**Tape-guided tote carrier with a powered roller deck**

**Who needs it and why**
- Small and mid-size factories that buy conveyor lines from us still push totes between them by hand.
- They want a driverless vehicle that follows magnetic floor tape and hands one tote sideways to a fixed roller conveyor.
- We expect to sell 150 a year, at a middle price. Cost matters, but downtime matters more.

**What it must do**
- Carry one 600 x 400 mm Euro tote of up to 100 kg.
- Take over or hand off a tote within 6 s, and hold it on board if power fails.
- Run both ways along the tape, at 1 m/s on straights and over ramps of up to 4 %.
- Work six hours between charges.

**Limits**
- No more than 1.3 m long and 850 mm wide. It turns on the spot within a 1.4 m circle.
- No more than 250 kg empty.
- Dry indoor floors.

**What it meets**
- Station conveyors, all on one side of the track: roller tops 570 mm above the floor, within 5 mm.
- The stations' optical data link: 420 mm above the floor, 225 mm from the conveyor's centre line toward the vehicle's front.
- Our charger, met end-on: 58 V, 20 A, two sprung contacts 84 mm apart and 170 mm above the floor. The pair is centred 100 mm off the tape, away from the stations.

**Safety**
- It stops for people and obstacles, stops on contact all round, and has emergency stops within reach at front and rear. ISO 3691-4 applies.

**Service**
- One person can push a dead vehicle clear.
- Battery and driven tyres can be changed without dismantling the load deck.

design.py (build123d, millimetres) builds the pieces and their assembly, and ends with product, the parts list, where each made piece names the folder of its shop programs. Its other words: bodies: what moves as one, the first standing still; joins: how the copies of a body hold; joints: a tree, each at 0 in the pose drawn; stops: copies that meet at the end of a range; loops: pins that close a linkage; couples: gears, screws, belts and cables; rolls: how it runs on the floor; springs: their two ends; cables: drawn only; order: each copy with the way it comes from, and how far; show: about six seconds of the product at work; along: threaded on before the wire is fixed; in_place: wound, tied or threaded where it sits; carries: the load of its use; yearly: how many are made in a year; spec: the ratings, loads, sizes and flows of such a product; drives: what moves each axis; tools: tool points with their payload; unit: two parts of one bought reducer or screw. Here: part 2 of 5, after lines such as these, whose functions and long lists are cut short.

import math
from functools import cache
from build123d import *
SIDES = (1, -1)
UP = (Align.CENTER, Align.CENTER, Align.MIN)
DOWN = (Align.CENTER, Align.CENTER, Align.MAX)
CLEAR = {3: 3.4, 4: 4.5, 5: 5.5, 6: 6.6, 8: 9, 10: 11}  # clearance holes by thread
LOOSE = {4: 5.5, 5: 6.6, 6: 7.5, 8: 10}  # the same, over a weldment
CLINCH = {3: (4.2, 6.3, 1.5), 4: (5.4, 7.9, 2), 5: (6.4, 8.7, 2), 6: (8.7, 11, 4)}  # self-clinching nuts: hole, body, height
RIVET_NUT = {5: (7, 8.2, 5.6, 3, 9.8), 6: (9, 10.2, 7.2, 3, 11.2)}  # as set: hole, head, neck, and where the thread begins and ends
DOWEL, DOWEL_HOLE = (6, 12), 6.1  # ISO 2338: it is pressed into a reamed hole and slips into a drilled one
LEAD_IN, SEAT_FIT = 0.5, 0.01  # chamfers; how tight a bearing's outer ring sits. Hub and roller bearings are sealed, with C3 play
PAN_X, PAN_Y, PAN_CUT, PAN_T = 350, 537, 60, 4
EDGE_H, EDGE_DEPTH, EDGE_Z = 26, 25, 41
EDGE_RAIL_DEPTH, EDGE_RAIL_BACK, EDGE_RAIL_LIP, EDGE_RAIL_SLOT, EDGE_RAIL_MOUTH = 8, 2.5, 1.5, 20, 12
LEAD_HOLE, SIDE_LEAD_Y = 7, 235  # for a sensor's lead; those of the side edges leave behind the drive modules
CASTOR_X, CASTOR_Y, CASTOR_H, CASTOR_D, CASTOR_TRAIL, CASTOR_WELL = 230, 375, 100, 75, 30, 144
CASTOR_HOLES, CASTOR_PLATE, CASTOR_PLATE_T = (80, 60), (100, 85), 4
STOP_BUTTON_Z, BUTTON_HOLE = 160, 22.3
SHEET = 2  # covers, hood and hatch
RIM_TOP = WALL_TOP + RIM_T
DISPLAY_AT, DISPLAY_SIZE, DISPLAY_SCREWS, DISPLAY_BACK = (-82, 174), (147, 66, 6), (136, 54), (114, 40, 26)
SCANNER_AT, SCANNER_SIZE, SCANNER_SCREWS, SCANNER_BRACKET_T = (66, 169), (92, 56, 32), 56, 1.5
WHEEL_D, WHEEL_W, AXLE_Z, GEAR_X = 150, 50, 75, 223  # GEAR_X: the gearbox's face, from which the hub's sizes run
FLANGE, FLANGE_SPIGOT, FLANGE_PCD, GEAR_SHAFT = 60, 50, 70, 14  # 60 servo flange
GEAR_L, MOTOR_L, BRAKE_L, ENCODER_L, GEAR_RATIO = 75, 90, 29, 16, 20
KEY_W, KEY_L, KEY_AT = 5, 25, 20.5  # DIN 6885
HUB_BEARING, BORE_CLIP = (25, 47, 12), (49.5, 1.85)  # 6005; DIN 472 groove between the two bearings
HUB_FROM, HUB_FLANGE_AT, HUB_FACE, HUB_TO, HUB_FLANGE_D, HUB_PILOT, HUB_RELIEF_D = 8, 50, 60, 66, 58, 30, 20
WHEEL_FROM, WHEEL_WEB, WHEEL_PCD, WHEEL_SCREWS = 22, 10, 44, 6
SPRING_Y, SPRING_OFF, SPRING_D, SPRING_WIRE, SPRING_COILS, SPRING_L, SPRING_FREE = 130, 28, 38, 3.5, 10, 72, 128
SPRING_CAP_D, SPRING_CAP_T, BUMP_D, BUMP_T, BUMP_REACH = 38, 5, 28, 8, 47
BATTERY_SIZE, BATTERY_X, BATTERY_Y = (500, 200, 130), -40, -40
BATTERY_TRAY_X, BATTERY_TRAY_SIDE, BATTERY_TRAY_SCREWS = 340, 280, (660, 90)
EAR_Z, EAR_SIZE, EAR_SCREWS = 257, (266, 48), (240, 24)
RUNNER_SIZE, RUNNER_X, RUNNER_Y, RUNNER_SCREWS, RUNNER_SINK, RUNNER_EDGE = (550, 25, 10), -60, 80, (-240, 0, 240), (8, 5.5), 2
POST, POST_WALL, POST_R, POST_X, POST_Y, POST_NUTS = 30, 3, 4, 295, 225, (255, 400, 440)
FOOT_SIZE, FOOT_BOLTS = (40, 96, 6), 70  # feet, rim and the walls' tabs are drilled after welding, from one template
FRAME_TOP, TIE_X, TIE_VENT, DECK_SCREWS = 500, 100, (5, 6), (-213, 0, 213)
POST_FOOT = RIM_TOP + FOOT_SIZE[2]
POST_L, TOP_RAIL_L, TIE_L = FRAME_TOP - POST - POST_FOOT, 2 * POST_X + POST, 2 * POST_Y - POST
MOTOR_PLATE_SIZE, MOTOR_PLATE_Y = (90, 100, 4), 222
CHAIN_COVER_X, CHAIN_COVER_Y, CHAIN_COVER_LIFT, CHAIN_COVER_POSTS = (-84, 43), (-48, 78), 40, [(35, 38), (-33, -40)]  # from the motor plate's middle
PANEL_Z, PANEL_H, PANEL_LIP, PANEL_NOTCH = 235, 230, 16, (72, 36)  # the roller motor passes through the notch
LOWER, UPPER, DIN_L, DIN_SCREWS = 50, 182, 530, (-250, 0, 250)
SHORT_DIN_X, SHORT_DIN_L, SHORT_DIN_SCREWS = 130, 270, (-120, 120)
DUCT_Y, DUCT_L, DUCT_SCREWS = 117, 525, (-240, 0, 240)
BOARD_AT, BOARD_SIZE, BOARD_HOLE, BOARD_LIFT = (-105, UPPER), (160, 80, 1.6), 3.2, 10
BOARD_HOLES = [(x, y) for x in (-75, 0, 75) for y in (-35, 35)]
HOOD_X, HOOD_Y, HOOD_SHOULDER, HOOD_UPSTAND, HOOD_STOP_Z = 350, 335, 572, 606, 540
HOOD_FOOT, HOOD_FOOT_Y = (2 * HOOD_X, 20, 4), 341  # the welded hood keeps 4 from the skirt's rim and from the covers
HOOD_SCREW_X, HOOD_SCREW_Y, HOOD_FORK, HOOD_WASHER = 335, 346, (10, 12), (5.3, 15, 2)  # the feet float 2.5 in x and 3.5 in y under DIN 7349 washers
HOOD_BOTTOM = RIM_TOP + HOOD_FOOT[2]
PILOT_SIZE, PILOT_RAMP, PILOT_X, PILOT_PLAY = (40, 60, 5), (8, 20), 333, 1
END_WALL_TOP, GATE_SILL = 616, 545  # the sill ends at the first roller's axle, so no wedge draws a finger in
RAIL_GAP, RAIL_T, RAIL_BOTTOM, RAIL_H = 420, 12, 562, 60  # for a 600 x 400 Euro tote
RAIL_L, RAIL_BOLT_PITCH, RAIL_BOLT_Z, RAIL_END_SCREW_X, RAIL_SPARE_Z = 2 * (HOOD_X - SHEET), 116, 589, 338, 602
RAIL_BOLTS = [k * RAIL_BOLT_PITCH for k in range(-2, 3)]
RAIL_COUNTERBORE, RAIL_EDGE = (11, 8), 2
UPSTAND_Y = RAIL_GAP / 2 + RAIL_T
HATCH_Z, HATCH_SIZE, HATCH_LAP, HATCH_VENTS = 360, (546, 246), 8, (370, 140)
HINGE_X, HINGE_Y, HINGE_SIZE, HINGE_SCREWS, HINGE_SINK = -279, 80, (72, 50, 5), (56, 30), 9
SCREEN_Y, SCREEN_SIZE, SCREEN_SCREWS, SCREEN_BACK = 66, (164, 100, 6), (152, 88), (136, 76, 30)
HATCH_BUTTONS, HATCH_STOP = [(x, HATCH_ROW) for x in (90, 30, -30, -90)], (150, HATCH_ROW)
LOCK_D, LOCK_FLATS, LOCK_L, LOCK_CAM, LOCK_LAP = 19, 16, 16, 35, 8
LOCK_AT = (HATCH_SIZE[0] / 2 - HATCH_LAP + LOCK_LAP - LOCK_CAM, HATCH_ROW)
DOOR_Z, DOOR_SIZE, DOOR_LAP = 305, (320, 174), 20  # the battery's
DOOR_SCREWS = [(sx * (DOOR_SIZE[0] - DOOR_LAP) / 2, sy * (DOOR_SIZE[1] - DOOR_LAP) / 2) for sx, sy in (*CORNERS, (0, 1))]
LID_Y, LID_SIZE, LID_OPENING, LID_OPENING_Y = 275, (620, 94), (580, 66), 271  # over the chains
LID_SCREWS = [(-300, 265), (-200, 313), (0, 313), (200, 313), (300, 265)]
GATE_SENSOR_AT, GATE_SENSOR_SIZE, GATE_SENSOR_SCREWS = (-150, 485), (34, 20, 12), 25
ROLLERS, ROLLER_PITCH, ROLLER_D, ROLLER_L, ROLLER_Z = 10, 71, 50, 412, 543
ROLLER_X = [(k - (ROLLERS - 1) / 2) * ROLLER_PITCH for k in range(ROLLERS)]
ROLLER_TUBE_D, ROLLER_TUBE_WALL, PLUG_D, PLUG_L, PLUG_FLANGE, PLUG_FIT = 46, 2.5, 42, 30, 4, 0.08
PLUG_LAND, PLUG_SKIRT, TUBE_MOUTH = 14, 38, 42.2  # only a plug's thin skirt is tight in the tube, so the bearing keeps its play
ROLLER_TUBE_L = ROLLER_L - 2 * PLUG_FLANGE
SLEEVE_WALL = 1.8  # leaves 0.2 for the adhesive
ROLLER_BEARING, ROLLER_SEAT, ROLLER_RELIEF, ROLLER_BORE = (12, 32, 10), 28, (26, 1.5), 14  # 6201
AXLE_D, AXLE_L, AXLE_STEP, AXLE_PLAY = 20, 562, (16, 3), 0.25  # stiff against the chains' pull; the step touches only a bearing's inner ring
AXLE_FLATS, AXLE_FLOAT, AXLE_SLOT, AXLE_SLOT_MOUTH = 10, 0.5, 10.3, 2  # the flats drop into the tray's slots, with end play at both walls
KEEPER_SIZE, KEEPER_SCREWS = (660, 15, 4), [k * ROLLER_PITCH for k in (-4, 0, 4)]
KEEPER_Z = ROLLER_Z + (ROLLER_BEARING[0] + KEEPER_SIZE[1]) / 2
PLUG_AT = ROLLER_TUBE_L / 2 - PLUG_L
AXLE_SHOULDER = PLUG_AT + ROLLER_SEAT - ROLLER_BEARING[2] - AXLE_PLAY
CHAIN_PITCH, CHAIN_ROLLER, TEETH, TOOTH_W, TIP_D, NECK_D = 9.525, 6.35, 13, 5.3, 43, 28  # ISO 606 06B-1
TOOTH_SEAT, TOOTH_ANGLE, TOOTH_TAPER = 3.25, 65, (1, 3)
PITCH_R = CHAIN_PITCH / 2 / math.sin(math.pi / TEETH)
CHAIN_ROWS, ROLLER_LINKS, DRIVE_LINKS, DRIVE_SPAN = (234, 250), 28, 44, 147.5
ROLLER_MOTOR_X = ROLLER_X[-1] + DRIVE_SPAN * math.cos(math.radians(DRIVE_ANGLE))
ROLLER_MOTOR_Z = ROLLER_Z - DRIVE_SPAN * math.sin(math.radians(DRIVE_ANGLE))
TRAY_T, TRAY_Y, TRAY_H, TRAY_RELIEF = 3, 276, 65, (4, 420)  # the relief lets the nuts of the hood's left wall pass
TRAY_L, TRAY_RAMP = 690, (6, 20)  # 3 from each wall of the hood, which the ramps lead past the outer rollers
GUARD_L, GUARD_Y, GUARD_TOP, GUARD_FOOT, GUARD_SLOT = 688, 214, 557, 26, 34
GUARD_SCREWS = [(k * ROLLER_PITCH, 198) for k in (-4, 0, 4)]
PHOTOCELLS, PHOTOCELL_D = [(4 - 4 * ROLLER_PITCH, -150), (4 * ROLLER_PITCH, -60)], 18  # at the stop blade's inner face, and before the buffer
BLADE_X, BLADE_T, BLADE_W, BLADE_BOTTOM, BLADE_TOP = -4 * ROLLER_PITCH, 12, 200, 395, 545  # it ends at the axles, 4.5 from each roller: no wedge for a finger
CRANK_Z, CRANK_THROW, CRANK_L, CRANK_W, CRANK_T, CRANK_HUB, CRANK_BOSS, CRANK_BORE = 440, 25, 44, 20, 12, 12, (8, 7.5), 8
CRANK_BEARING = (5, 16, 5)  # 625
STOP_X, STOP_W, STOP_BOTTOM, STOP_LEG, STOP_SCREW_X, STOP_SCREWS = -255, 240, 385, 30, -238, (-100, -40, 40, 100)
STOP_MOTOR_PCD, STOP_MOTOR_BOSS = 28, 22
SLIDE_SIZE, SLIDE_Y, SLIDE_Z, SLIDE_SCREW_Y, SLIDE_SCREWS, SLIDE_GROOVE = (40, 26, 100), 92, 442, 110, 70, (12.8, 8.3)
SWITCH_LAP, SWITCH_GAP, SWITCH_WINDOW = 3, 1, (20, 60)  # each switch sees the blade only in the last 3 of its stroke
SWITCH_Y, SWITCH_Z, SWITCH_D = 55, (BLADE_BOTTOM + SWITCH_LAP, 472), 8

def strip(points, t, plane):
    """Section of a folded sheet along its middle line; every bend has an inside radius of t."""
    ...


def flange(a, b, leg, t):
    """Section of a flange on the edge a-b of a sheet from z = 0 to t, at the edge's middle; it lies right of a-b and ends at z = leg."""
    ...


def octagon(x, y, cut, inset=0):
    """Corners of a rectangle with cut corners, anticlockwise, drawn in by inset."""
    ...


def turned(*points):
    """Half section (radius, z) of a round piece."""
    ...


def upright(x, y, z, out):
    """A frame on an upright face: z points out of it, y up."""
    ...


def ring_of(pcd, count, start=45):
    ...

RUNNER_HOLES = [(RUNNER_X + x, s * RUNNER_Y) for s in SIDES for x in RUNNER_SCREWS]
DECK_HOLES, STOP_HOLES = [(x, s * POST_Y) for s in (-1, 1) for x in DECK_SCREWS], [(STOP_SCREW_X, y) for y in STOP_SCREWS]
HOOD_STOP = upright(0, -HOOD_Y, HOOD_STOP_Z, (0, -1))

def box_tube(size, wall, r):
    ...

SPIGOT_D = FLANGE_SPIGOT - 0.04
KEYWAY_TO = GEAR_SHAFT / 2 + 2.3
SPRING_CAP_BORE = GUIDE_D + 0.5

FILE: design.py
def make_spring_cap():
    c = LEAD_IN
    with BuildPart() as cap:
        revolve(turned((SPRING_CAP_BORE / 2, -BUMP_REACH), (BUMP_D / 2 - c, -BUMP_REACH), (BUMP_D / 2, c - BUMP_REACH), (BUMP_D / 2, 0),
                       (SPRING_CAP_D / 2, 0), (SPRING_CAP_D / 2, SPRING_CAP_T - c), (SPRING_CAP_D / 2 - c, SPRING_CAP_T), (SPRING_CAP_BORE / 2, SPRING_CAP_T)), Axis.Z)
    return cap.part


def ring(bore, outside, width):
    with BuildPart() as part:
        Cylinder(outside / 2, width, align=UP)
        Hole(bore / 2)
    return part.part


def make_bump_ring():
    return ring(SPRING_CAP_BORE, BUMP_D, BUMP_T)


def make_spring():
    return ring(SPRING_D - 2 * SPRING_WIRE, SPRING_D, SPRING_L)


# ---- Battery, upper frame and control plate

EAR_X = BATTERY_X - BATTERY_SIZE[0] / 2 + TRAY_T


def make_battery_tray():
    """A channel across the rim, level with the battery's door; its sides turn out as lugs for the battery's ears."""
    t, y, lug = TRAY_T, (BATTERY_SIZE[1] + TRAY_T) / 2 + 2, EAR_Z - EAR_SIZE[1] / 2 - RIM_TOP
    with BuildPart() as tray:
        Box(2 * BATTERY_TRAY_X, 2 * y - 3 * t, t, align=UP)
        for s in SIDES:
            extrude(strip([(s * (y - 3 * t), t / 2), (s * y, t / 2), (s * y, lug)], t, Plane.YZ.offset(EAR_X + 4 * t)), BATTERY_TRAY_SIDE - EAR_X - 4 * t, dir=(1, 0, 0))
            extrude(strip([(BATTERY_TRAY_SIDE, s * y), (EAR_X + t / 2, s * y), (EAR_X + t / 2, s * EAR_SIZE[0] / 2)], t, Plane.XY.offset(lug)), EAR_SIZE[1], dir=(0, 0, 1))
        with Locations(upright(EAR_X, 0, EAR_Z - RIM_TOP, (-1, 0))), GridLocations(*EAR_SCREWS, 2, 2):
            Hole(CLINCH[6][0] / 2, t)
        with GridLocations(*BATTERY_TRAY_SCREWS, 2, 2):
            Hole(CLEAR[6] / 2, t)
        with Locations(*RUNNER_HOLES):
            Hole(CLINCH[4][0] / 2, t)
    return tray.part


def make_battery_runner():
    with BuildPart() as runner:
        Box(*RUNNER_SIZE, align=UP)
        chamfer(runner.edges().group_by(Axis.Z)[-1], RUNNER_EDGE)
        with Locations(*[(x, 0, RUNNER_SIZE[2]) for x in RUNNER_SCREWS]):
            CounterBoreHole(CLEAR[4] / 2, RUNNER_SINK[0] / 2, RUNNER_SINK[1])
    return runner.part


def make_foot_plate():
    with BuildPart() as foot:
        with BuildSketch():
            RectangleRounded(*FOOT_SIZE[:2], 5)
            Circle(4, mode=Mode.SUBTRACT)  # vents the post
            with GridLocations(0, FOOT_BOLTS, 1, 2):
                Circle(CLEAR[8] / 2, mode=Mode.SUBTRACT)
        extrude(amount=FOOT_SIZE[2])
    return foot.part


def frame_tube(length, holes, d, sink):
    """Square tube along z from 0, with countersunk holes in its +y wall."""
    with BuildPart() as tube:
        extrude(box_tube(POST, POST_WALL, POST_R), length)
        with Locations(*[upright(0, POST / 2, z, (0, 1)) for z in holes]):
            CounterSinkHole(d / 2, sink / 2, 2 * POST_WALL, 90)
    return tube.part


def make_post():
    return frame_tube(POST_L, [z - POST_FOOT for z in POST_NUTS], *RIVET_NUT[5][:2])


def make_top_rail():
    return frame_tube(TOP_RAIL_L, [x + TOP_RAIL_L / 2 for x in DECK_SCREWS], *RIVET_NUT[6][:2])


def make_tie_rail():
    return frame_tube(TIE_L, [TIE_L / 2], *TIE_VENT)


MOTOR_PLATE_X = POST_X - POST / 2 - MOTOR_PLATE_SIZE[0] / 2
MOTOR_PLATE_Z = FRAME_TOP - POST - MOTOR_PLATE_SIZE[1] / 2


def make_motor_plate():
    """Gusset that carries the roller motor; its slots set the chain's tension."""
    with BuildPart() as plate:
        with BuildSketch():
            Rectangle(*MOTOR_PLATE_SIZE[:2])
            with Locations((MOTOR_PLATE_X - ROLLER_MOTOR_X, ROLLER_MOTOR_Z - MOTOR_PLATE_Z)):
                SlotCenterToCenter(6, 31, rotation=90, mode=Mode.SUBTRACT)
                with Locations(*ring_of(FLANGE_PCD, 4)):
                    SlotCenterToCenter(6, CLEAR[5], rotation=90, mode=Mode.SUBTRACT)
            with Locations(*CHAIN_COVER_POSTS):
                Circle(4 / 2, mode=Mode.SUBTRACT)
        extrude(amount=MOTOR_PLATE_SIZE[2])
    return plate.part


def make_chain_cover():
    """Shuts the motor's chain off from the hatch. Its inside lies at z = 0, and the deck tray closes its top."""
    (x0, x1), (y0, y1), (plate_w, plate_h, plate_t) = CHAIN_COVER_X, CHAIN_COVER_Y, MOTOR_PLATE_SIZE
    corners, tube_face = [(x0, y1), (x0, y0), (x1, y0), (x1, y1)], POST_Y + POST / 2 + 1 - MOTOR_PLATE_Y - plate_t - CHAIN_COVER_LIFT
    with BuildPart() as cover:
        with BuildSketch():
            Polygon(*corners, align=None)
            with Locations(*CHAIN_COVER_POSTS):
                Circle(CLEAR[4] / 2, mode=Mode.SUBTRACT)
        extrude(amount=SHEET)
        for a, b in zip(corners, corners[1:]):
            extrude(flange(a, b, 1 - CHAIN_COVER_LIFT, SHEET), math.dist(a, b) / 2, both=True)
        with BuildSketch(Plane.XY.offset(tube_face)):  # clear of the top rail and the post
            with Locations((0, plate_h / 2 - 1)):
                Rectangle(plate_w, plate_h, align=Align.MIN)
            with Locations((1 - plate_w / 2, y0)):
                Rectangle(plate_w, plate_h, align=Align.MAX)
        extrude(amount=-CHAIN_COVER_LIFT, mode=Mode.SUBTRACT)
    return cover.part


PANEL_SCREWS = [(s * POST_X, z - PANEL_Z) for s in SIDES for z in POST_NUTS[::2]]
DIN_HOLES, DUCT_HOLES = [(x, LOWER) for x in DIN_SCREWS] + [(SHORT_DIN_X + x, UPPER) for x in SHORT_DIN_SCREWS], [(x, DUCT_Y) for x in DUCT_SCREWS]
BOARD_POSTS = [(BOARD_AT[0] + x, BOARD_AT[1] + y) for x, y in BOARD_HOLES]


def make_control_plate():
    """Its back lies at z = 0 and its lower edge at y = 0; a lip folds back. Its units face the hatch, between the rear posts."""
    half, lip = POST_X + POST / 2, POST_X - POST / 2 - 15
    with BuildPart() as plate:
        with BuildSketch():
            with Locations((0, PANEL_H / 2)):
                RectangleRounded(2 * half, PANEL_H, 5)
            with Locations((-ROLLER_MOTOR_X, ROLLER_MOTOR_Z - PANEL_NOTCH[1] - PANEL_Z)):
                RectangleRounded(PANEL_NOTCH[0], PANEL_H, 5, align=(Align.CENTER, Align.MIN), mode=Mode.SUBTRACT)
            with Locations(*PANEL_SCREWS):
                Circle(LOOSE[5] / 2, mode=Mode.SUBTRACT)
            with Locations(*DIN_HOLES, *DUCT_HOLES):
                Circle(CLINCH[4][0] / 2, mode=Mode.SUBTRACT)
            with Locations(*BOARD_POSTS):
                Circle(CLINCH[3][0] / 2, mode=Mode.SUBTRACT)
        extrude(amount=SHEET)
        extrude(flange((-lip, -1), (lip, -1), -PANEL_LIP, SHEET), lip, both=True)
    return plate.part


def make_controller_board():
    with BuildPart() as board:
        with BuildSketch():
            Rectangle(*BOARD_SIZE[:2])
            with Locations(*BOARD_HOLES):
                Circle(BOARD_HOLE / 2, mode=Mode.SUBTRACT)
        extrude(amount=BOARD_SIZE[2])
    return board.part


# ---- Hood

def make_hood_foot():
    """The hood's wall stands on it; the forks for its screws open toward -y."""
    with BuildPart() as foot:
        with BuildSketch():
            Rectangle(*HOOD_FOOT[:2])
            with Locations((0, HOOD_FOOT_Y - HOOD_SCREW_Y + HOOD_FORK[1] / 2)), GridLocations(2 * HOOD_SCREW_X, 0, 2, 1):
                RectangleRounded(HOOD_FORK[0], 2 * HOOD_FORK[1], 2.5, align=(Align.CENTER, Align.MAX), mode=Mode.SUBTRACT)
        extrude(amount=HOOD_FOOT[2])
    return foot.part


def make_hood_pilot():
    """Four of these hang under the hood's shoulders, slide over the deck tray's sides and centre the guide rails on the rollers; the face x = 0 guides."""
    wide, high, t = PILOT_SIZE
    with BuildPart() as pilot:
        with BuildSketch():
            Polygon((PILOT_RAMP[0], 0), (wide, 0), (wide, high), (0, high), (0, PILOT_RAMP[1]), align=None)
        extrude(amount=t / 2, both=True)
    return pilot.part


def hood_end():
    """Wall, shoulder and upstand in one sheet; its lower edge lies at z = 0."""
    t, shoulder = SHEET, HOOD_SHOULDER - HOOD_BOTTOM - SHEET / 2
    wall, upstand = t / 2 - HOOD_Y, -UPSTAND_Y - t / 2
    with BuildPart() as panel:
        extrude(strip([(wall, 0), (wall, shoulder), (upstand, shoulder), (upstand, HOOD_UPSTAND - HOOD_BOTTOM)], t, Plane.YZ), HOOD_X - t, both=True)
        with BuildSketch(Plane.XZ.offset(UPSTAND_Y)):
            with Locations((0, RAIL_BOLT_Z - HOOD_BOTTOM)):
                with Locations(*[(x, 0) for x in RAIL_BOLTS]):
                    Circle(CLEAR[6] / 2)
                with GridLocations(2 * RAIL_END_SCREW_X, 0, 2, 1):
                    Circle(CLEAR[4] / 2)
        extrude(amount=t, mode=Mode.SUBTRACT)
    return panel.part


def hinge_holes(way):
    """The screws of the hinges' leaves on the hood (-1) or on the hatch (1), from the hatch's middle."""
    return [(HINGE_X + way * HINGE_SCREWS[0] / 2, s * HINGE_Y + k * HINGE_SCREWS[1] / 2) for s in SIDES for k in SIDES]


def make_hood_front():
    """It carries the upper stop button."""
    blank = hood_end()
    with BuildPart() as panel:
        add(blank)
        with Locations(Pos(0, 0, -HOOD_BOTTOM) * HOOD_STOP):
            Hole(BUTTON_HOLE / 2, 2 * SHEET)
    return panel.part


def make_hood_rear():
    """The same sheet, with openings for the hatch and over the chains."""
    blank = hood_end()
    with BuildPart() as panel:
        add(blank)
        with BuildSketch(Plane.XZ.offset(HOOD_Y)):
            with Locations((0, HATCH_Z - HOOD_BOTTOM)):
                RectangleRounded(HATCH_SIZE[0] - 2 * HATCH_LAP, HATCH_SIZE[1] - 2 * HATCH_LAP, 6)
                with Locations(*hinge_holes(-1)):
                    Circle(CLINCH[4][0] / 2)
        extrude(amount=-SHEET, mode=Mode.SUBTRACT)
        with BuildSketch(Plane.XY.offset(HOOD_SHOULDER - HOOD_BOTTOM)):
            with Locations((0, -LID_OPENING_Y)):
                RectangleRounded(*LID_OPENING, 6)
            with Locations(*[(x, -y) for x, y in LID_SCREWS]):
                Circle(CLINCH[4][0] / 2)
        extrude(amount=-SHEET, mode=Mode.SUBTRACT)
    return panel.part


def hood_side():
    """Between the feet it reaches down behind the skirt's rim."""
    with BuildSketch() as side:
        Rectangle(2 * HOOD_Y, HOOD_SHOULDER - HOOD_BOTTOM, align=(Align.CENTER, Align.MIN))
        fillet(side.vertices().group_by(Axis.Y)[-1], 2 * SHEET)
        Rectangle(2 * HOOD_FOOT_Y - HOOD_FOOT[1] - 1, HOOD_FOOT[2] - 1, align=(Align.CENTER, Align.MAX))
    return side.sketch


def make_hood_right():
    """It rises between the rails and backs the tote's buffer."""
    side = hood_side()
    with BuildPart() as panel:
        with BuildSketch() as outline:
            add(side)
            Rectangle(2 * (UPSTAND_Y + SHEET), END_WALL_TOP - HOOD_BOTTOM, align=(Align.CENTER, Align.MIN))
            fillet(outline.vertices().filter_by(lambda v: abs(v.X) < UPSTAND_Y + 2 * SHEET and v.Y > 1), SHEET)
            with Locations((MOTOR_PLATE_Y + BRAKE_LEVER_AT, ROLLER_MOTOR_Z - HOOD_BOTTOM)):
                RectangleRounded(*RELEASE_WINDOW, 6, mode=Mode.SUBTRACT)
        extrude(amount=SHEET)
    return panel.part


LINK_Z = sum(POST_NUTS[1:]) / 2


def make_hood_left():
    """It drops below the rollers' tops to let the tote pass."""
    side = hood_side()
    with BuildPart() as panel:
        with BuildSketch():
            add(side)
            with Locations((0, HOOD_SHOULDER - HOOD_BOTTOM)):
                RectangleRounded(2 * UPSTAND_Y, 2 * (HOOD_SHOULDER - GATE_SILL), 5, mode=Mode.SUBTRACT)
            with Locations((POST_Y, LINK_Z - HOOD_BOTTOM)):
                RectangleRounded(50, 34, 5, mode=Mode.SUBTRACT)  # for the optical link
            with Locations((-BATTERY_Y, DOOR_Z - HOOD_BOTTOM)):
                with Locations((0, -DOOR_LAP)):
                    RectangleRounded(DOOR_SIZE[0] - 2 * DOOR_LAP, DOOR_SIZE[1], 6, mode=Mode.SUBTRACT)  # the battery's way, without a sill
                with Locations(*DOOR_SCREWS):
                    Circle(CLINCH[4][0] / 2, mode=Mode.SUBTRACT)
            with Locations((GATE_SENSOR_AT[0], GATE_SENSOR_AT[1] - HOOD_BOTTOM)):
                Circle(LEAD_HOLE / 2, mode=Mode.SUBTRACT)
                with GridLocations(GATE_SENSOR_SCREWS, 0, 2, 1):
                    Circle(CLINCH[3][0] / 2, mode=Mode.SUBTRACT)
        extrude(amount=SHEET)
    return panel.part


def flat_cover(size, holes):
    with BuildPart() as cover:
        with BuildSketch():
            RectangleRounded(*size, 6)
            with Locations(*holes):
                Circle(CLEAR[4] / 2, mode=Mode.SUBTRACT)
        extrude(amount=SHEET)
    return cover.part


def make_battery_door():
    return flat_cover(DOOR_SIZE, DOOR_SCREWS)


def make_chain_lid():
    return flat_cover(LID_SIZE, [(x, y - LID_Y) for x, y in LID_SCREWS])


def make_hatch():
    with BuildPart() as hatch:
        with BuildSketch():
            RectangleRounded(*HATCH_SIZE, 10)
            with Locations(*hinge_holes(1)):
                Circle(CLINCH[4][0] / 2, mode=Mode.SUBTRACT)
            with Locations(*HATCH_BUTTONS, HATCH_STOP):
                Circle(BUTTON_HOLE / 2, mode=Mode.SUBTRACT)
            with Locations((0, SCREEN_Y)):
                RectangleRounded(SCREEN_BACK[0] + 2, SCREEN_BACK[1] + 2, 2, mode=Mode.SUBTRACT)
                with GridLocations(*SCREEN_SCREWS, 2, 2):
                    Circle(CLINCH[3][0] / 2, mode=Mode.SUBTRACT)
            with GridLocations(*HATCH_VENTS, 2, 2), GridLocations(0, 14, 1, 5):
                SlotOverall(80, 6, mode=Mode.SUBTRACT)
        extrude(amount=SHEET)
        with BuildSketch(Plane(LOCK_AT)):  # two flats keep the lock from turning
            Circle(LOCK_D / 2 + 0.15)
            Rectangle(2 * LOCK_D, LOCK_FLATS + 0.3, mode=Mode.INTERSECT)
        extrude(amount=SHEET, mode=Mode.SUBTRACT)
    return hatch.part


RAIL_BOLT_Y, RAIL_SPARE_Y = RAIL_BOLT_Z - RAIL_BOTTOM - RAIL_H / 2, RAIL_SPARE_Z - RAIL_BOTTOM - RAIL_H / 2


def make_guide_rail():
    """Its back lies at z = 0; the tote slides on the other face."""
    with BuildPart() as rail:
        Box(RAIL_L, RAIL_H, RAIL_T, align=UP)
        chamfer(rail.edges().group_by(Axis.Z)[-1], RAIL_EDGE)
        with Locations(*[(x, RAIL_BOLT_Y, RAIL_T) for x in RAIL_BOLTS]):
            CounterBoreHole(CLEAR[6] / 2, RAIL_COUNTERBORE[0] / 2, RAIL_COUNTERBORE[1])
        with Locations(*[(x, RAIL_SPARE_Y) for x in RAIL_BOLTS[1:]]):
            Hole(5 / 2)
        with Locations((0, RAIL_BOLT_Y)), GridLocations(2 * RAIL_END_SCREW_X, 0, 2, 1):
            Hole(4 / 2)
    return rail.part


# ---- Roller deck

def make_deck_tray():
    """Floor and both side members in one sheet."""
    y, end, (ramp_x, ramp_z) = TRAY_Y + TRAY_T / 2, TRAY_L / 2, TRAY_RAMP
    slot, c, seat = AXLE_SLOT / 2, AXLE_SLOT_MOUTH, ROLLER_Z - ROLLER_BEARING[0] / 2 - FRAME_TOP
    with BuildPart() as tray:
        extrude(strip([(-y, TRAY_H), (-y, TRAY_T / 2), (y, TRAY_T / 2), (y, TRAY_H)], TRAY_T, Plane.YZ), TRAY_L / 2, both=True)
        with BuildSketch(Plane.XZ):
            with Locations(*[(x, 0) for x in ROLLER_X]):
                Polygon((slot, seat), (slot, TRAY_H - 2 * c), (slot + c, TRAY_H), (-slot - c, TRAY_H), (-slot, TRAY_H - 2 * c), (-slot, seat), align=None)
            for s in SIDES:
                Polygon(*[(s * end, TRAY_H - ramp_z), (s * end, TRAY_H), (s * (end - ramp_x), TRAY_H)][::s], align=None)
            with Locations(*[(x, KEEPER_Z - FRAME_TOP) for x in KEEPER_SCREWS]):
                Circle(LOOSE[4] / 2)
        extrude(amount=AXLE_L, both=True, mode=Mode.SUBTRACT)
        with BuildSketch():
            with Locations((BLADE_X, 0)):
                RectangleRounded(BLADE_T + 4, BLADE_W + 8, 2)
            with Locations((-TRAY_L / 2, 0)):
                RectangleRounded(2 * TRAY_RELIEF[0], TRAY_RELIEF[1], 2)
            with Locations((ROLLER_X[-1] - 29, CHAIN_ROWS[1])):
                RectangleRounded(80, 20, 3)  # for the motor's chain
            for places, d in ((DECK_HOLES, LOOSE[6]), (STOP_HOLES, CLEAR[6]), (PHOTOCELLS, PHOTOCELL_D + 0.5), (GUARD_SCREWS, CLINCH[4][0])):
                with Locations(*places):
                    Circle(d / 2)
        extrude(amount=TRAY_T, mode=Mode.SUBTRACT)
    return tray.part


def make_axle_keeper():
    """It lies on the ten axles and holds them in their slots; its face z = 0 meets the tray's side."""
    with BuildPart() as keeper:
        with BuildSketch():
            RectangleRounded(*KEEPER_SIZE[:2], 2)
            with Locations(*[(x, 0) for x in KEEPER_SCREWS]):
                Circle(4 / 2, mode=Mode.SUBTRACT)
        extrude(amount=-KEEPER_SIZE[2])
    return keeper.part


def make_chain_guard():
    """A comb under the rear rail that keeps fingers from the chains; its foot lies at z = 0."""
    floor = FRAME_TOP + TRAY_T
    with BuildPart() as guard:
        extrude(strip([(GUARD_Y - GUARD_FOOT, SHEET / 2), (GUARD_Y, SHEET / 2), (GUARD_Y, GUARD_TOP - floor)], SHEET, Plane.YZ), GUARD_L / 2, both=True)
        with BuildSketch(Plane.XZ.offset(-GUARD_Y)):
            with Locations(*[(x, ROLLER_Z - floor + GUARD_SLOT / 2) for x in ROLLER_X]):
                SlotCenterToCenter(GUARD_SLOT, GUARD_SLOT, rotation=90)
        extrude(amount=SHEET, both=True, mode=Mode.SUBTRACT)
        with Locations(*GUARD_SCREWS):
            Hole(CLEAR[4] / 2, 2 * SHEET)
    return guard.part


def tube_end():
    """The bored end of a roller's tube, from its mouth inward: (radius, depth)."""
    mouth, seat, land, c = TUBE_MOUTH / 2, PLUG_D / 2, PLUG_L - PLUG_LAND, LEAD_IN
    return [(mouth + c, 0), (mouth, c), (mouth, land - c), (seat, land), (seat, PLUG_L + 2), (ROLLER_TUBE_D / 2 - ROLLER_TUBE_WALL, PLUG_L + 2)]


def make_roller_tube():
    half = [(r, ROLLER_TUBE_L / 2 - depth) for r, depth in [(ROLLER_TUBE_D / 2, 0), *tube_end()]]
    with BuildPart() as tube:
        revolve(turned(*half, *[(r, -z) for r, z in half[::-1]]), Axis.Z)
    return tube.part


def make_roller_sleeve():
    with BuildPart() as sleeve:
        Cylinder(ROLLER_D / 2, ROLLER_L)
        Hole(ROLLER_D / 2 - SLEEVE_WALL)
    return sleeve.part


AXLE_END_D, AXLE_FLATS_FROM = ROLLER_BEARING[0] - 0.01, TRAY_Y - AXLE_FLOAT


def make_roller_axle():
    """Its flats face along x."""
    end, r, c, step, body = AXLE_L / 2, AXLE_END_D / 2, LEAD_IN, AXLE_STEP[0] / 2, AXLE_SHOULDER - AXLE_STEP[1]
    half = [(AXLE_D / 2, body), (step, body), (step, AXLE_SHOULDER), (r, AXLE_SHOULDER), (r, end - c), (r - c, end), (0, end)]
    with BuildPart() as axle:
        revolve(turned(*half, *[(r, -z) for r, z in half[::-1]]), Axis.Z)
        with BuildSketch(Plane.XZ):
            with GridLocations(AXLE_FLATS + r, end + AXLE_FLATS_FROM, 2, 2):
                Rectangle(r, end - AXLE_FLATS_FROM)
        extrude(amount=AXLE_D, both=True, mode=Mode.SUBTRACT)
    return axle.part


def plug_outline():
    """The part of a roller's end that is pressed into the tube, from its bore round to its flange; it starts at z = 0."""
    seat, plug, c, (relief_d, relief_l) = (ROLLER_BEARING[1] - SEAT_FIT) / 2, (PLUG_D + PLUG_FIT) / 2, LEAD_IN, ROLLER_RELIEF
    skirt, mouth = PLUG_SKIRT / 2, PLUG_LAND + 2
    return [(ROLLER_BORE / 2, ROLLER_SEAT + relief_l), (relief_d / 2, ROLLER_SEAT + relief_l), (relief_d / 2, ROLLER_SEAT), (seat, ROLLER_SEAT), (seat, mouth + c), (seat + c, mouth),
            (skirt, mouth), (skirt, 0), (plug - c, 0), (plug, 3 * c), (plug, PLUG_L), (ROLLER_TUBE_D / 2 - 0.1, PLUG_L), (ROLLER_TUBE_D / 2 - 0.1, PLUG_L + PLUG_FLANGE)]


def make_roller_cap():
    with BuildPart() as cap:
        revolve(turned(*plug_outline(), (ROLLER_BORE / 2, PLUG_L + PLUG_FLANGE)), Axis.Z)
    return cap.part


def tooth_row(z):
    """Section of a row of teeth about z, from its root on one side to the other."""
    w, tip, (side, deep) = TOOTH_W / 2, TIP_D / 2, TOOTH_TAPER
    return [(NECK_D / 2, z - w), (tip - deep, z - w), (tip, z - w + side), (tip, z + w - side), (tip - deep, z + w), (NECK_D / 2, z + w)]


def tooth_gaps():
    """Thirteen gaps, the first toward +y: a round seat for the chain's roller between two straight flanks."""
    a = math.radians(TOOTH_ANGLE)
    x, y = TOOTH_SEAT * math.sin(a), -TOOTH_SEAT * math.cos(a)
    with BuildSketch() as gap:
        with BuildLine():
            ThreePointArc((y, x), (-TOOTH_SEAT, 0), (y, -x))
            Polyline((y, -x), (y + 4 * math.sin(a), -x - 4 * math.cos(a)), (y + 4 * math.sin(a), x + 4 * math.cos(a)), (y, x))
        make_face()
    with BuildSketch() as gaps:
        with PolarLocations(PITCH_R, TEETH, 90):
            add(gap.sketch)
    return gaps.sketch


HEAD_ROWS = [y - PLUG_AT for y in CHAIN_ROWS]
HEAD_L = HEAD_ROWS[1] + TOOTH_W / 2


def make_sprocket_head():
    """A roller's driven end, with two rows of teeth."""
    with BuildPart() as head:
        revolve(turned(*plug_outline(), (NECK_D / 2, PLUG_L + PLUG_FLANGE), *tooth_row(HEAD_ROWS[0]), *tooth_row(HEAD_ROWS[1]), (ROLLER_BORE / 2, HEAD_L)), Axis.Z)
        extrude(Pos(0, 0, HEAD_L) * tooth_gaps(), HEAD_L - HEAD_ROWS[0] + TOOTH_W, dir=(0, 0, -1), mode=Mode.SUBTRACT)
    return head.part


# ---- Load stop

def make_stop_bracket():
    """It hangs from z = 0 under the deck tray; the motor lies against its face x = 0."""
    t = TRAY_T
    with BuildPart() as bracket:
        extrude(strip([(STOP_LEG - t, -t / 2), (-t / 2, -t / 2), (-t / 2, STOP_BOTTOM - FRAME_TOP)], t, Plane.XZ), STOP_W / 2, both=True)
        with Locations(*[(STOP_SCREW_X - STOP_X, y) for y in STOP_SCREWS]):
            Hole(CLINCH[6][0] / 2)
        with BuildSketch(Plane.YZ):
            with Locations((0, CRANK_Z - FRAME_TOP)):
                Circle(STOP_MOTOR_BOSS / 2 + 0.1)
                with Locations(*ring_of(STOP_MOTOR_PCD, 4)):
                    Circle(3.2 / 2)
            with Locations((0, SLIDE_Z - FRAME_TOP)), GridLocations(2 * SLIDE_SCREW_Y, SLIDE_SCREWS, 2, 2):
                Circle(CLINCH[6][0] / 2)
            with Locations(*[(SWITCH_Y, z - FRAME_TOP) for z in SWITCH_Z]):
                Circle(SWITCH_D / 2 + 0.25)
        extrude(amount=-t, mode=Mode.SUBTRACT)
    return bracket.part


SLIDE_GROOVE_AT = STOP_X - TRAY_T - BLADE_X

def make_stop_guide():
    """It stands on the bracket at z = 0; the blade runs along y in the groove of its face x = 0."""
    high, wide, long = SLIDE_SIZE
    with BuildPart() as guide:
        Box(wide, long, high, align=(Align.MIN, Align.CENTER, Align.MIN))
        with Locations((0, 0, SLIDE_GROOVE_AT)):
            Box(2 * SLIDE_GROOVE[1], long, SLIDE_GROOVE[0], mode=Mode.SUBTRACT)
        with Locations((SLIDE_SCREW_Y - SLIDE_Y, 0)), GridLocations(0, SLIDE_SCREWS, 1, 2):
            Hole(CLEAR[6] / 2)
    return guide.part


def make_stop_blade():
    """Its origin is the middle of the crank's slot."""
    slot_z = CRANK_Z - CRANK_THROW
    with BuildPart() as blade:
        with BuildSketch() as outline:
            with Locations((0, (BLADE_TOP + BLADE_BOTTOM) / 2 - slot_z)):
                Rectangle(BLADE_W, BLADE_TOP - BLADE_BOTTOM)
            fillet(outline.vertices(), 5)
            SlotCenterToCenter(2 * CRANK_THROW + 4, CRANK_BEARING[1] + 0.5, mode=Mode.SUBTRACT)
            with Locations((-SWITCH_Y, SWITCH_Z[1] + SWITCH_LAP - 2 * CRANK_THROW - slot_z)):
                RectangleRounded(*SWITCH_WINDOW, 3, align=(Align.CENTER, Align.MIN), mode=Mode.SUBTRACT)  # its lower edge rises over the upper switch
        extrude(amount=BLADE_T / 2, both=True)
    return blade.part


def make_stop_crank():
    """The motor's shaft is z; the roller's screw stands at -y, and the set screw at +y."""
    with BuildPart() as crank:
        with BuildSketch():
            with Locations((0, CRANK_HUB)):
                RectangleRounded(CRANK_W, CRANK_L, 3, align=(Align.CENTER, Align.MAX))
        extrude(amount=CRANK_T)
        with Locations((0, -CRANK_THROW, CRANK_T)):
            Cylinder(CRANK_BOSS[0] / 2, CRANK_BOSS[1], align=UP)
            Hole(5 / 2)
        Hole(CRANK_BORE / 2)
        with Locations(upright(0, CRANK_HUB, CRANK_T / 2, (0, 1))):
            Hole(4 / 2, CRANK_HUB)
    return crank.part


# ---- Standard parts

PITCH = {3: 0.5, 4: 0.7, 5: 0.8, 6: 1, 8: 1.25, 10: 1.5}
SOCKET_HEAD = {3: (5.5, 2.5), 4: (7, 3), 5: (8.5, 4), 6: (10, 5), 8: (13, 6)}  # head, key
BUTTON_HEAD = {3: (5.7, 1.65, 2), 4: (7.6, 2.2, 2.5), 5: (9.5, 2.75, 3), 6: (10.5, 3.3, 4), 8: (14, 4.4, 5)}  # head, height, key
LOCK_NUT = {4: (7, 3.2, 5), 5: (8, 4.4, 5.9), 6: (10, 5.2, 7), 8: (13, 6.8, 9.2), 10: (16, 8.4, 11.4)}  # across flats, metal, height
WASHER = {4: (4.3, 9, 0.8), 5: (5.3, 10, 1), 6: (6.4, 12, 1.6), 8: (8.4, 16, 1.6), 10: (10.5, 20, 2)}


@cache
def screw(standard, d, length):
    r, tip = d / 2, min(0.12 * d, 0.6)
    if standard == "ISO4762":
        (head, key), top = SOCKET_HEAD[d], d
        crown = [(r, 0), (head / 2, 0), (head / 2, 0.9 * d), (head / 2 - 0.1 * d, d)]
    elif standard == "ISO7380":
        head, top, key = BUTTON_HEAD[d]
        crown = [(r, 0), (head / 2, 0), (head / 2, 0.15 * top), (0.42 * head, 0.55 * top), (0.3 * head, 0.87 * top), (0.62 * key, top)]
    elif standard == "ISO10642":
        top, key, crown = 0, 0.6 * d, [(r, -0.62 * d), (1.12 * d, 0)]
    else:  # ISO4026
        top, key, crown = 0, d / 2, [(r, 0)]
    with BuildPart() as part:
        revolve(turned((0, -length), (r - tip, -length), (r, tip - length), *crown, (0, top)), Axis.Z)
        with BuildSketch(Plane.XY.offset(top)):
            RegularPolygon(key / 2, 6, major_radius=False)
        extrude(amount=-0.4 * d, mode=Mode.SUBTRACT)
    return part.part


@cache
def hexagon_nut(d, flats, metal, height):
    with BuildPart() as nut:
        with BuildSketch():
            RegularPolygon(flats / 2, 6, major_radius=False)
        extrude(amount=metal)
        Cylinder(0.47 * flats, height, align=UP)
        Hole(d / 2)
    return nut.part


def lock_nut(d):
    return hexagon_nut(d, *LOCK_NUT[d])


def clinch_nut(d):
    hole, body, height = CLINCH[d]
    return revolved((d / 2, -0.9), (hole / 2, -0.9), (hole / 2, 0), (body / 2, 0), (body / 2, height), (d / 2, height))


def rivet_nut(d):
    """Without the collar that folds behind the wall"""
    hole, head, neck, start, end = RIVET_NUT[d]
    return revolved((neck / 2, 0), (head / 2, 0), (hole / 2, (hole - head) / 2), (hole / 2, 0.4 - end), (hole / 2 - 0.4, -end), (d / 2, -end), (d / 2, -start), (neck / 2, -start))


def make_dowel():
    (d, length), c = DOWEL, 0.6
    return revolved((0, 0), (d / 2 - c, 0), (d / 2, c), (d / 2, length - c), (d / 2 - c, length), (0, length))


LUG_T, LUG_L, LUG_BARREL, LUG_OFF = 1, 18, 5.6, 9.5


def make_charge_lug():
    """Bent square: its wire leaves along +z."""
    with BuildPart() as lug:
        with BuildSketch():
            Circle(4.75)
            Rectangle(4.8, LUG_OFF, align=(Align.CENTER, Align.MIN))
            Circle(2.65, mode=Mode.SUBTRACT)
        extrude(amount=LUG_T)
        with Locations((0, LUG_OFF)):
            Cylinder(LUG_BARREL / 2, LUG_L, align=UP)
    return lug.part


def bearing(size, land):
    """Inner and outer ring; land is the inner ring's outside."""
    bore, outside, width = size
    return ring(bore, land, width), ring(land + 0.1, outside, width)


def circlip(groove, thick, wide, lug):
    with BuildPart() as clip:
        with BuildSketch():
            with Locations((0, 0.2 * wide)):
                Circle(groove / 2 + 0.8 * wide)
            with Locations((0, -groove / 2 - lug / 2 + 0.5)):
                RectangleRounded(3 * lug, lug + 1, 1)
                Rectangle(0.9 * lug, 3 * lug, mode=Mode.SUBTRACT)
                with GridLocations(2 * lug, 0, 2, 1):
                    Circle(0.22 * lug, mode=Mode.SUBTRACT)
            Circle(groove / 2, mode=Mode.SUBTRACT)
        extrude(amount=thick)
    return clip.part


def make_bore_circlip():
    r = BORE_CLIP[0] / 2
    with BuildPart() as clip:
        with BuildSketch():
            Circle(r)
            with Locations((0, -1)):
                Circle(r - 3.4, mode=Mode.SUBTRACT)
            with Locations((0, 4.6 - r)):
                RectangleRounded(20, 4.4, 1)
            with Locations((0, 3.5 - r)):
                Rectangle(8, 12, mode=Mode.SUBTRACT)
            with Locations((0, 4.7 - r)), GridLocations(14, 0, 2, 1):
                Circle(1.25, mode=Mode.SUBTRACT)
        extrude(amount=1.75)
    return clip.part


def parallel_key(w, length):
    with BuildPart() as key:
        with BuildSketch():
            SlotOverall(length, w)
        extrude(amount=w)
    return key.part


def revolved(*points):
    with BuildPart() as part:
        revolve(turned(*points), Axis.Z)
    return part.part


def make_bush():
    return revolved((8, 3), (14, 3), (14, 0), (11, 0), (11, -12.6), (10.6, -13), (8, -13))


def make_seal():
    return revolved((15, 0), (23.5, 0), (23.5, 7), (22, 7), (22, 1.5), (17.5, 1.5), (17.5, 5.5), (15, 5.5), (15, 4.5), (16, 2.5), (15, 1))


def make_grommet():
    return revolved((7.5, 2), (12.5, 2), (12.5, 0), (10, 0), (10, -PAN_T), (11, -PAN_T), (9.5, -PAN_T - 2), (7.5, -PAN_T - 2))


def make_lead_bush():
    return revolved((2.5, 1), (4.75, 1), (4.75, 0), (LEAD_HOLE / 2 + 0.2, 0), (LEAD_HOLE / 2 + 0.2, 0.7 - PAN_T), (3, -PAN_T), (2.5, -PAN_T))


def standoff(d, flats, length):
    with BuildPart() as post:
        with BuildSketch():
            RegularPolygon(flats / 2, 6, major_radius=False)
        extrude(amount=length)
        Cylinder(d / 2, 2 * d, align=DOWN)
        with Locations((0, 0, length)):
            Hole(d / 2, 2 * d + 1)
    return post.part


def chain_pins(links, span):
    """Pins of a chain round two 13-tooth sprockets, at x = 0 and x = span; the first stands at +y."""
    run, pins = (links - TEETH) / 2, []
    for k in range(links // 2):
        a = math.radians((k - run) * 360 / TEETH)
        pins.append((k * span / run, PITCH_R) if k <= run else (span + PITCH_R * math.sin(a), PITCH_R * math.cos(a)))
    return pins + [(span - x, -y) for x, y in pins]


def chain(links, span):
    """06B-1: rollers and pins, with each side's plates as one band"""
    plate_h, inner, outer, pin_d, pin_l = 8.26, 5.72, 10.7, 3.28, 13.5
    with BuildPart() as loop:
        with BuildSketch(Plane.XY.offset(inner / 2), Plane.XY.offset(-outer / 2)):
            with Locations((span / 2, 0)):
                SlotCenterToCenter(span, 2 * PITCH_R + plate_h)
                SlotCenterToCenter(span, 2 * PITCH_R - plate_h, mode=Mode.SUBTRACT)
        extrude(amount=(outer - inner) / 2)
        with Locations(*chain_pins(links, span)):
            Cylinder(CHAIN_ROLLER / 2, inner)
            Cylinder(pin_d / 2, pin_l)
    return loop.part


# ---- Bought units: running gear

CASTOR_AXLE = (0, CASTOR_TRAIL, CASTOR_D / 2 - CASTOR_H)


def make_castor_plate():
    t = CASTOR_PLATE_T
    with BuildPart() as plate:
        with BuildSketch():
            RectangleRounded(*CASTOR_PLATE, 8)
            with GridLocations(*CASTOR_HOLES, 2, 2):
                Circle(CLEAR[8] / 2, mode=Mode.SUBTRACT)
        extrude(amount=-t)
        revolve(turned((0, -t), (28, -t), (32, -8.8), (7, -8.8), (7, -18.2), (10, -18.2), (7, -21), (0, -21)), Axis.Z)  # race and king pin
    return plate.part


def make_castor_fork():
    _, trail, axle = CASTOR_AXLE
    with BuildPart() as fork:
        extrude(strip([(-24, axle - 12), (-24, -16), (24, -16), (24, axle - 12)], 4, Plane.XZ), 60, both=True)
        with BuildSketch(Plane.YZ):
            Polygon((-28, 0), (-28, -26), (trail - 8, axle - 12), (trail + 12, axle - 12), (trail + 12, axle), (28, -20), (28, 0), align=None)
        extrude(amount=30, both=True, mode=Mode.INTERSECT)
        with Locations((0, 0, -14)):
            Cone(33, 31, 5, align=UP)  # lower race
            Hole(7.1, 6)
        with BuildSketch(Plane.YZ.offset(26), Plane.YZ.offset(-31)):
            with Locations((trail, axle)):
                RegularPolygon(8, 6, major_radius=False)
        extrude(amount=5)
        with Locations(CASTOR_AXLE):
            Cylinder(5, 63, rotation=(0, 90, 0))
    return fork.part


def make_castor_wheel():
    half = [(5.1, 21.8), (14, 21.8), (14, 12), (26, 12), (26, 20), (34.5, 20), (CASTOR_D / 2, 17)]
    return revolved(*half, *[(r, -z) for r, z in half[::-1]])


TREAD = 12


def make_wheel_core():
    rim, top = WHEEL_D / 2 - TREAD, WHEEL_FROM + WHEEL_W
    with BuildPart() as core:
        revolve(turned((HUB_PILOT / 2, HUB_FACE), (rim - 12, HUB_FACE), (rim - 8, HUB_FACE - 4), (rim - 8, WHEEL_FROM), (rim, WHEEL_FROM), (rim, top),
                       (rim - 8, top), (rim - 10, HUB_FACE + WHEEL_WEB), (HUB_PILOT / 2, HUB_FACE + WHEEL_WEB)), Axis.Z)
        with Locations(*ring_of(WHEEL_PCD, WHEEL_SCREWS, 0)):
            Hole(CLEAR[6] / 2)
    return core.part


def make_wheel_tread():
    with BuildPart() as tread:
        with Locations((0, 0, WHEEL_FROM)):
            Cylinder(WHEEL_D / 2, WHEEL_W, align=UP)
        fillet(tread.edges().filter_by(GeomType.CIRCLE), 4)
        Hole(WHEEL_D / 2 - TREAD)
    return tread.part


GEAR_TAP = 12


def make_gearbox_case():
    with BuildPart() as case:
        with BuildSketch(Plane.XY, Plane.XY.offset(14 - GEAR_L)):
            RectangleRounded(FLANGE, FLANGE, 4)
        extrude(amount=-14)
        Cylinder(FLANGE / 2 - 1, GEAR_L, align=DOWN)
        Cylinder(SPIGOT_D / 2, 3, align=UP)
        revolve(turned((0, 3), (7.1, 3), (7.1, -19.5), (21, -19.5), (21, -38.5), (13, -38.5), (13, -69.1), (10, -69.1),
                       (10, 4 - GEAR_L), (25, 4 - GEAR_L), (25, -GEAR_L), (0, -GEAR_L)), Axis.Z, mode=Mode.SUBTRACT)
        with Locations((0, 0, 0), (0, 0, -GEAR_L)), Locations(*ring_of(FLANGE_PCD, 4)):
            Hole(5 / 2, GEAR_TAP)
    return case.part


def make_gearbox_output():
    """Planet carrier and keyed shaft."""
    with BuildPart() as shaft:
        revolve(turned((0, -38), (20, -38), (20, -20), (7, -20), (7, 34.5), (6.5, 35), (0, 35)), Axis.Z)
        with BuildSketch(Plane.YZ.offset(GEAR_SHAFT / 2 - 3)):
            with Locations((0, KEY_AT)):
                SlotOverall(KEY_L, KEY_W, rotation=90)
        extrude(amount=5, mode=Mode.SUBTRACT)
    return shaft.part


def make_gearbox_input():
    """Sun pinion and keyed hub."""
    with BuildPart() as hub:
        revolve(turned((0, -38.6), (6, -38.6), (6, -42), (12.5, -42), (12.5, -69), (7, -69), (7, -44), (0, -44)), Axis.Z)
        with Locations((0, 0, -44)):
            Box(KEYWAY_TO, KEY_W, 25, align=(Align.MIN, Align.CENTER, Align.MAX), mode=Mode.SUBTRACT)
    return hub.part


MOTOR_SOCKET, ENCODER_SOCKET = (0, 42, 15 - GEAR_L - MOTOR_L), (0, 35, -GEAR_L - MOTOR_L - BRAKE_L - ENCODER_L / 2)


def make_motor_stator():
    with BuildPart() as motor:
        with BuildSketch(Plane.XY.offset(-GEAR_L)):
            Polygon(*octagon(FLANGE / 2, FLANGE / 2, 18), align=None)
        extrude(amount=-MOTOR_L)
        with BuildSketch(Plane.XY.offset(-GEAR_L)):
            RectangleRounded(FLANGE, FLANGE, 4)
            with Locations(*ring_of(FLANGE_PCD, 4)):
                Circle(CLEAR[5] / 2, mode=Mode.SUBTRACT)
        extrude(amount=-7)
        with Locations((0, 0, -GEAR_L)):
            Cylinder(SPIGOT_D / 2, 3, align=UP)
            revolve(turned((0, 3 - GEAR_L), (7.1, 3 - GEAR_L), (7.1, -GEAR_L - 14), (16.5, -GEAR_L - 14), (16.5, 9 - GEAR_L - MOTOR_L), (4.1, 9 - GEAR_L - MOTOR_L),
                           (4.1, -GEAR_L - MOTOR_L), (0, -GEAR_L - MOTOR_L)), Axis.Z, mode=Mode.SUBTRACT)
        with Locations(MOTOR_SOCKET):
            Box(20, 14, 20, align=(Align.CENTER, Align.MAX, Align.CENTER))
    return motor.part


def make_motor_rotor():
    back = -GEAR_L - MOTOR_L
    with BuildPart() as rotor:
        revolve(turned((0, -45), (7, -45), (7, -GEAR_L - 15), (16, -GEAR_L - 15), (16, back + 10), (4, back + 10), (4, back - BRAKE_L - 10), (0, back - BRAKE_L - 10)), Axis.Z)
        with BuildSketch(Plane.YZ):  # its key
            with Locations((0, -57)):
                SlotOverall(20, KEY_W, rotation=90)
        extrude(amount=GEAR_SHAFT / 2 + 2)
    return rotor.part


def make_motor_brake():
    back = -GEAR_L - MOTOR_L
    return revolved((4.1, back), (28, back), (28, back - 6), (26, back - 6), (26, back - 9), (28, back - 9), (28, back - BRAKE_L), (4.1, back - BRAKE_L))


def make_motor_encoder():
    with BuildPart() as encoder:
        with Locations((0, 0, -GEAR_L - MOTOR_L - BRAKE_L)):
            Cylinder(25, ENCODER_L, align=DOWN)
            Hole(4.1, 11)
        with Locations(ENCODER_SOCKET):
            Box(16, 12, 12, align=(Align.CENTER, Align.MAX, Align.CENTER))
    return encoder.part


ROLLER_MOTOR_L, ROLLER_SHAFT, SPROCKET_AT = 150, 12, CHAIN_ROWS[1] - MOTOR_PLATE_Y
BRAKE_LEVER, BRAKE_LEVER_AT, RELEASE_WINDOW = (104, 10, 4), 12 - ROLLER_MOTOR_L, (60, 40)  # a finger pulls the lever through the window in the hood's right wall


def make_roller_motor():
    with BuildPart() as motor:
        with BuildSketch():
            RectangleRounded(FLANGE, FLANGE, 4)
        extrude(amount=-48)
        Cylinder(28.5, ROLLER_MOTOR_L, align=DOWN)
        chamfer(motor.edges().group_by(Axis.Z)[0], 3)
        with Locations((0, 0, BRAKE_LEVER_AT)):
            Box(*BRAKE_LEVER, align=(Align.MAX, Align.CENTER, Align.CENTER))  # releases the brake
        Cylinder(15, 3, align=UP)
        Hole(ROLLER_SHAFT / 2 + 0.1, 15)
        with Locations(*ring_of(FLANGE_PCD, 4)):
            Hole(5 / 2, 10)
    return motor.part


def make_roller_motor_shaft():
    with BuildPart() as shaft:
        revolve(turned((0, -14.9), (6, -14.9), (6, 31.5), (5.5, 32), (0, 32)), Axis.Z)
        with BuildSketch(Plane.YZ.offset(ROLLER_SHAFT / 2 - 2.5)):
            with Locations((0, 20)):
                SlotOverall(20, 4, rotation=90)
        extrude(amount=4, mode=Mode.SUBTRACT)
    return shaft.part


def make_motor_sprocket():
    with BuildPart() as sprocket:
        revolve(turned((6, -19), (NECK_D / 2, -19), *tooth_row(0), (6, TOOTH_W / 2)), Axis.Z)
        extrude(tooth_gaps(), TOOTH_W, both=True, mode=Mode.SUBTRACT)
        Box(7.8, 4, 40, align=(Align.MIN, Align.CENTER, Align.CENTER), mode=Mode.SUBTRACT)
        with Locations(upright(NECK_D / 2, 0, -12, (1, 0))):
            Hole(5 / 2, 9)
    return sprocket.part


STOP_MOTOR_L = 110.5


def make_stop_motor():
    with BuildPart() as motor:
        revolve(turned((4.1, 2.5), (11, 2.5), (11, 0), (18, 0), (18, -39.5), (17.9, -39.5), (17.9, -96.5), (16, -96.5), (16, -STOP_MOTOR_L), (0, -STOP_MOTOR_L), (0, -7), (4.1, -7)), Axis.Z)
        with Locations(*ring_of(STOP_MOTOR_PCD, 4)):
            Hole(3 / 2, 7)
        with Locations((0, 0, -STOP_MOTOR_L)):
            Box(15, 5, 4.5, align=DOWN)
    return motor.part


def make_stop_motor_shaft():
    with BuildPart() as shaft:
        revolve(turned((0, -7), (4, -7), (4, 19.6), (3.6, 20), (0, 20)), Axis.Z)
        with Locations((0, 7, 5)):
            Box(8, 8, 15, align=UP, mode=Mode.SUBTRACT)
    return shaft.part


# ---- Bought units: bumpers, instruments and switchgear

def safety_edge(length):
    """Rubber profile with a switching chamber; its foot clips into the rail."""
    h, lip = EDGE_H / 2, EDGE_RAIL_DEPTH - EDGE_RAIL_LIP
    half = [(h, EDGE_DEPTH), (h, EDGE_RAIL_DEPTH), (5.8, EDGE_RAIL_DEPTH), (5.8, lip), (7.5, lip), (6, 3), (4.2, 3), (4.2, 5.2)]
    with BuildPart() as edge:
        with BuildSketch(Plane.YZ) as profile:
            Polygon(*half, *[(-y, z) for y, z in half[::-1]], align=None)
            fillet(profile.vertices().group_by(Axis.Y)[-1], 6)
        extrude(amount=length / 2, both=True)
        with BuildSketch(Plane.YZ):
            with Locations((0, 17)):
                RectangleRounded(18, 9, 3)
        extrude(amount=length / 2 - 6, both=True, mode=Mode.SUBTRACT)
    return edge.part


BUTTON_LUG = (10, 4, 4)  # keys the contact block


def button_body(*bore):
    with BuildPart() as body:
        revolve(turned((0, -13), (11, -13), (11, 0), (14.75, 0), (14.75, 9.8), (13.5, 11), *bore, (0, 4)), Axis.Z)
        with Locations((0, 0, -13)):
            Box(*BUTTON_LUG, align=DOWN)
    return body.part


def panel_unit(*front):
    """A lamp or sounder for a 22 hole."""
    return revolved((0, -47), (10, -47), (10, -13), (11, -13), (11, 0), (14.75, 0), (14.75, 7), *front)


def make_stop_button_head():
    with BuildPart() as head:
        revolve(turned((0, 10), (9, 10), (9, 16), (15, 16), (15, 30), (0, 30)), Axis.Z)
        fillet(head.edges().group_by(Axis.Z)[-1], 7)
    return head.part


def make_button_contacts():
    with BuildPart() as contacts:
        with Locations((0, 0, -11)):
            Box(29, 30, 9, align=DOWN)
            Hole(11, 2)
        with Locations((0, 0, -13)):
            Box(*BUTTON_LUG, align=DOWN, mode=Mode.SUBTRACT)
        with Locations((0, 0, -20)), GridLocations(10.2, 0, 2, 1):
            Box(10, 38, 27, align=DOWN)
    return contacts.part


def instrument(size, screws, back, window, window_x=0, cut=3):
    """A panel instrument's bezel, with its case behind the panel."""
    with BuildPart() as case:
        with BuildSketch():
            Polygon(*octagon(size[0] / 2, size[1] / 2, cut), align=None)
            with GridLocations(*screws, 2, 2):
                Circle(CLEAR[3] / 2, mode=Mode.SUBTRACT)
        extrude(amount=size[2])
        Box(*back, align=DOWN)
        with Locations((window_x, 0, size[2])):
            Box(*window, 2, mode=Mode.SUBTRACT)
    return case.part


DISPLAY_WINDOW, DISPLAY_GLASS, DISPLAY_GLASS_X, SCREEN_GLASS = (50, 52), (53, 55), 12, (110, 66)
DISPLAY_KEY, DISPLAY_KEY_FOOT, DISPLAY_KEY_AT = (7, 15), (10, 18, 1), (56, -3, DISPLAY_SIZE[2] - 1)


def make_display_key():
    with BuildPart() as key:
        Box(*DISPLAY_KEY_FOOT, align=UP)
        Box(*DISPLAY_KEY, 4.5, align=UP)
    return key.part


def make_display():
    bezel, key = instrument(DISPLAY_SIZE, DISPLAY_SCREWS, DISPLAY_BACK, [size + 1 for size in DISPLAY_GLASS], DISPLAY_GLASS_X), make_display_key()
    with BuildPart() as display:
        add(bezel)
        with BuildSketch(Plane.XY.offset(DISPLAY_SIZE[2])) as face:  # raised round the glass
            with Locations((24, 0)):
                Rectangle(98, DISPLAY_SIZE[1] - 4)
            chamfer(face.vertices().group_by(Axis.X)[-1], 15)
            with Locations((DISPLAY_GLASS_X, 0)):
                Rectangle(*DISPLAY_WINDOW, mode=Mode.SUBTRACT)
        extrude(amount=2)
        with Locations(DISPLAY_KEY_AT):
            add(key, mode=Mode.SUBTRACT)
    return display.part


def slab(*size):
    with BuildPart() as part:
        Box(*size, align=UP)
    return part.part


SCANNER_LAMP = (-30, SCANNER_SIZE[1] / 2 - 7, SCANNER_SIZE[2])
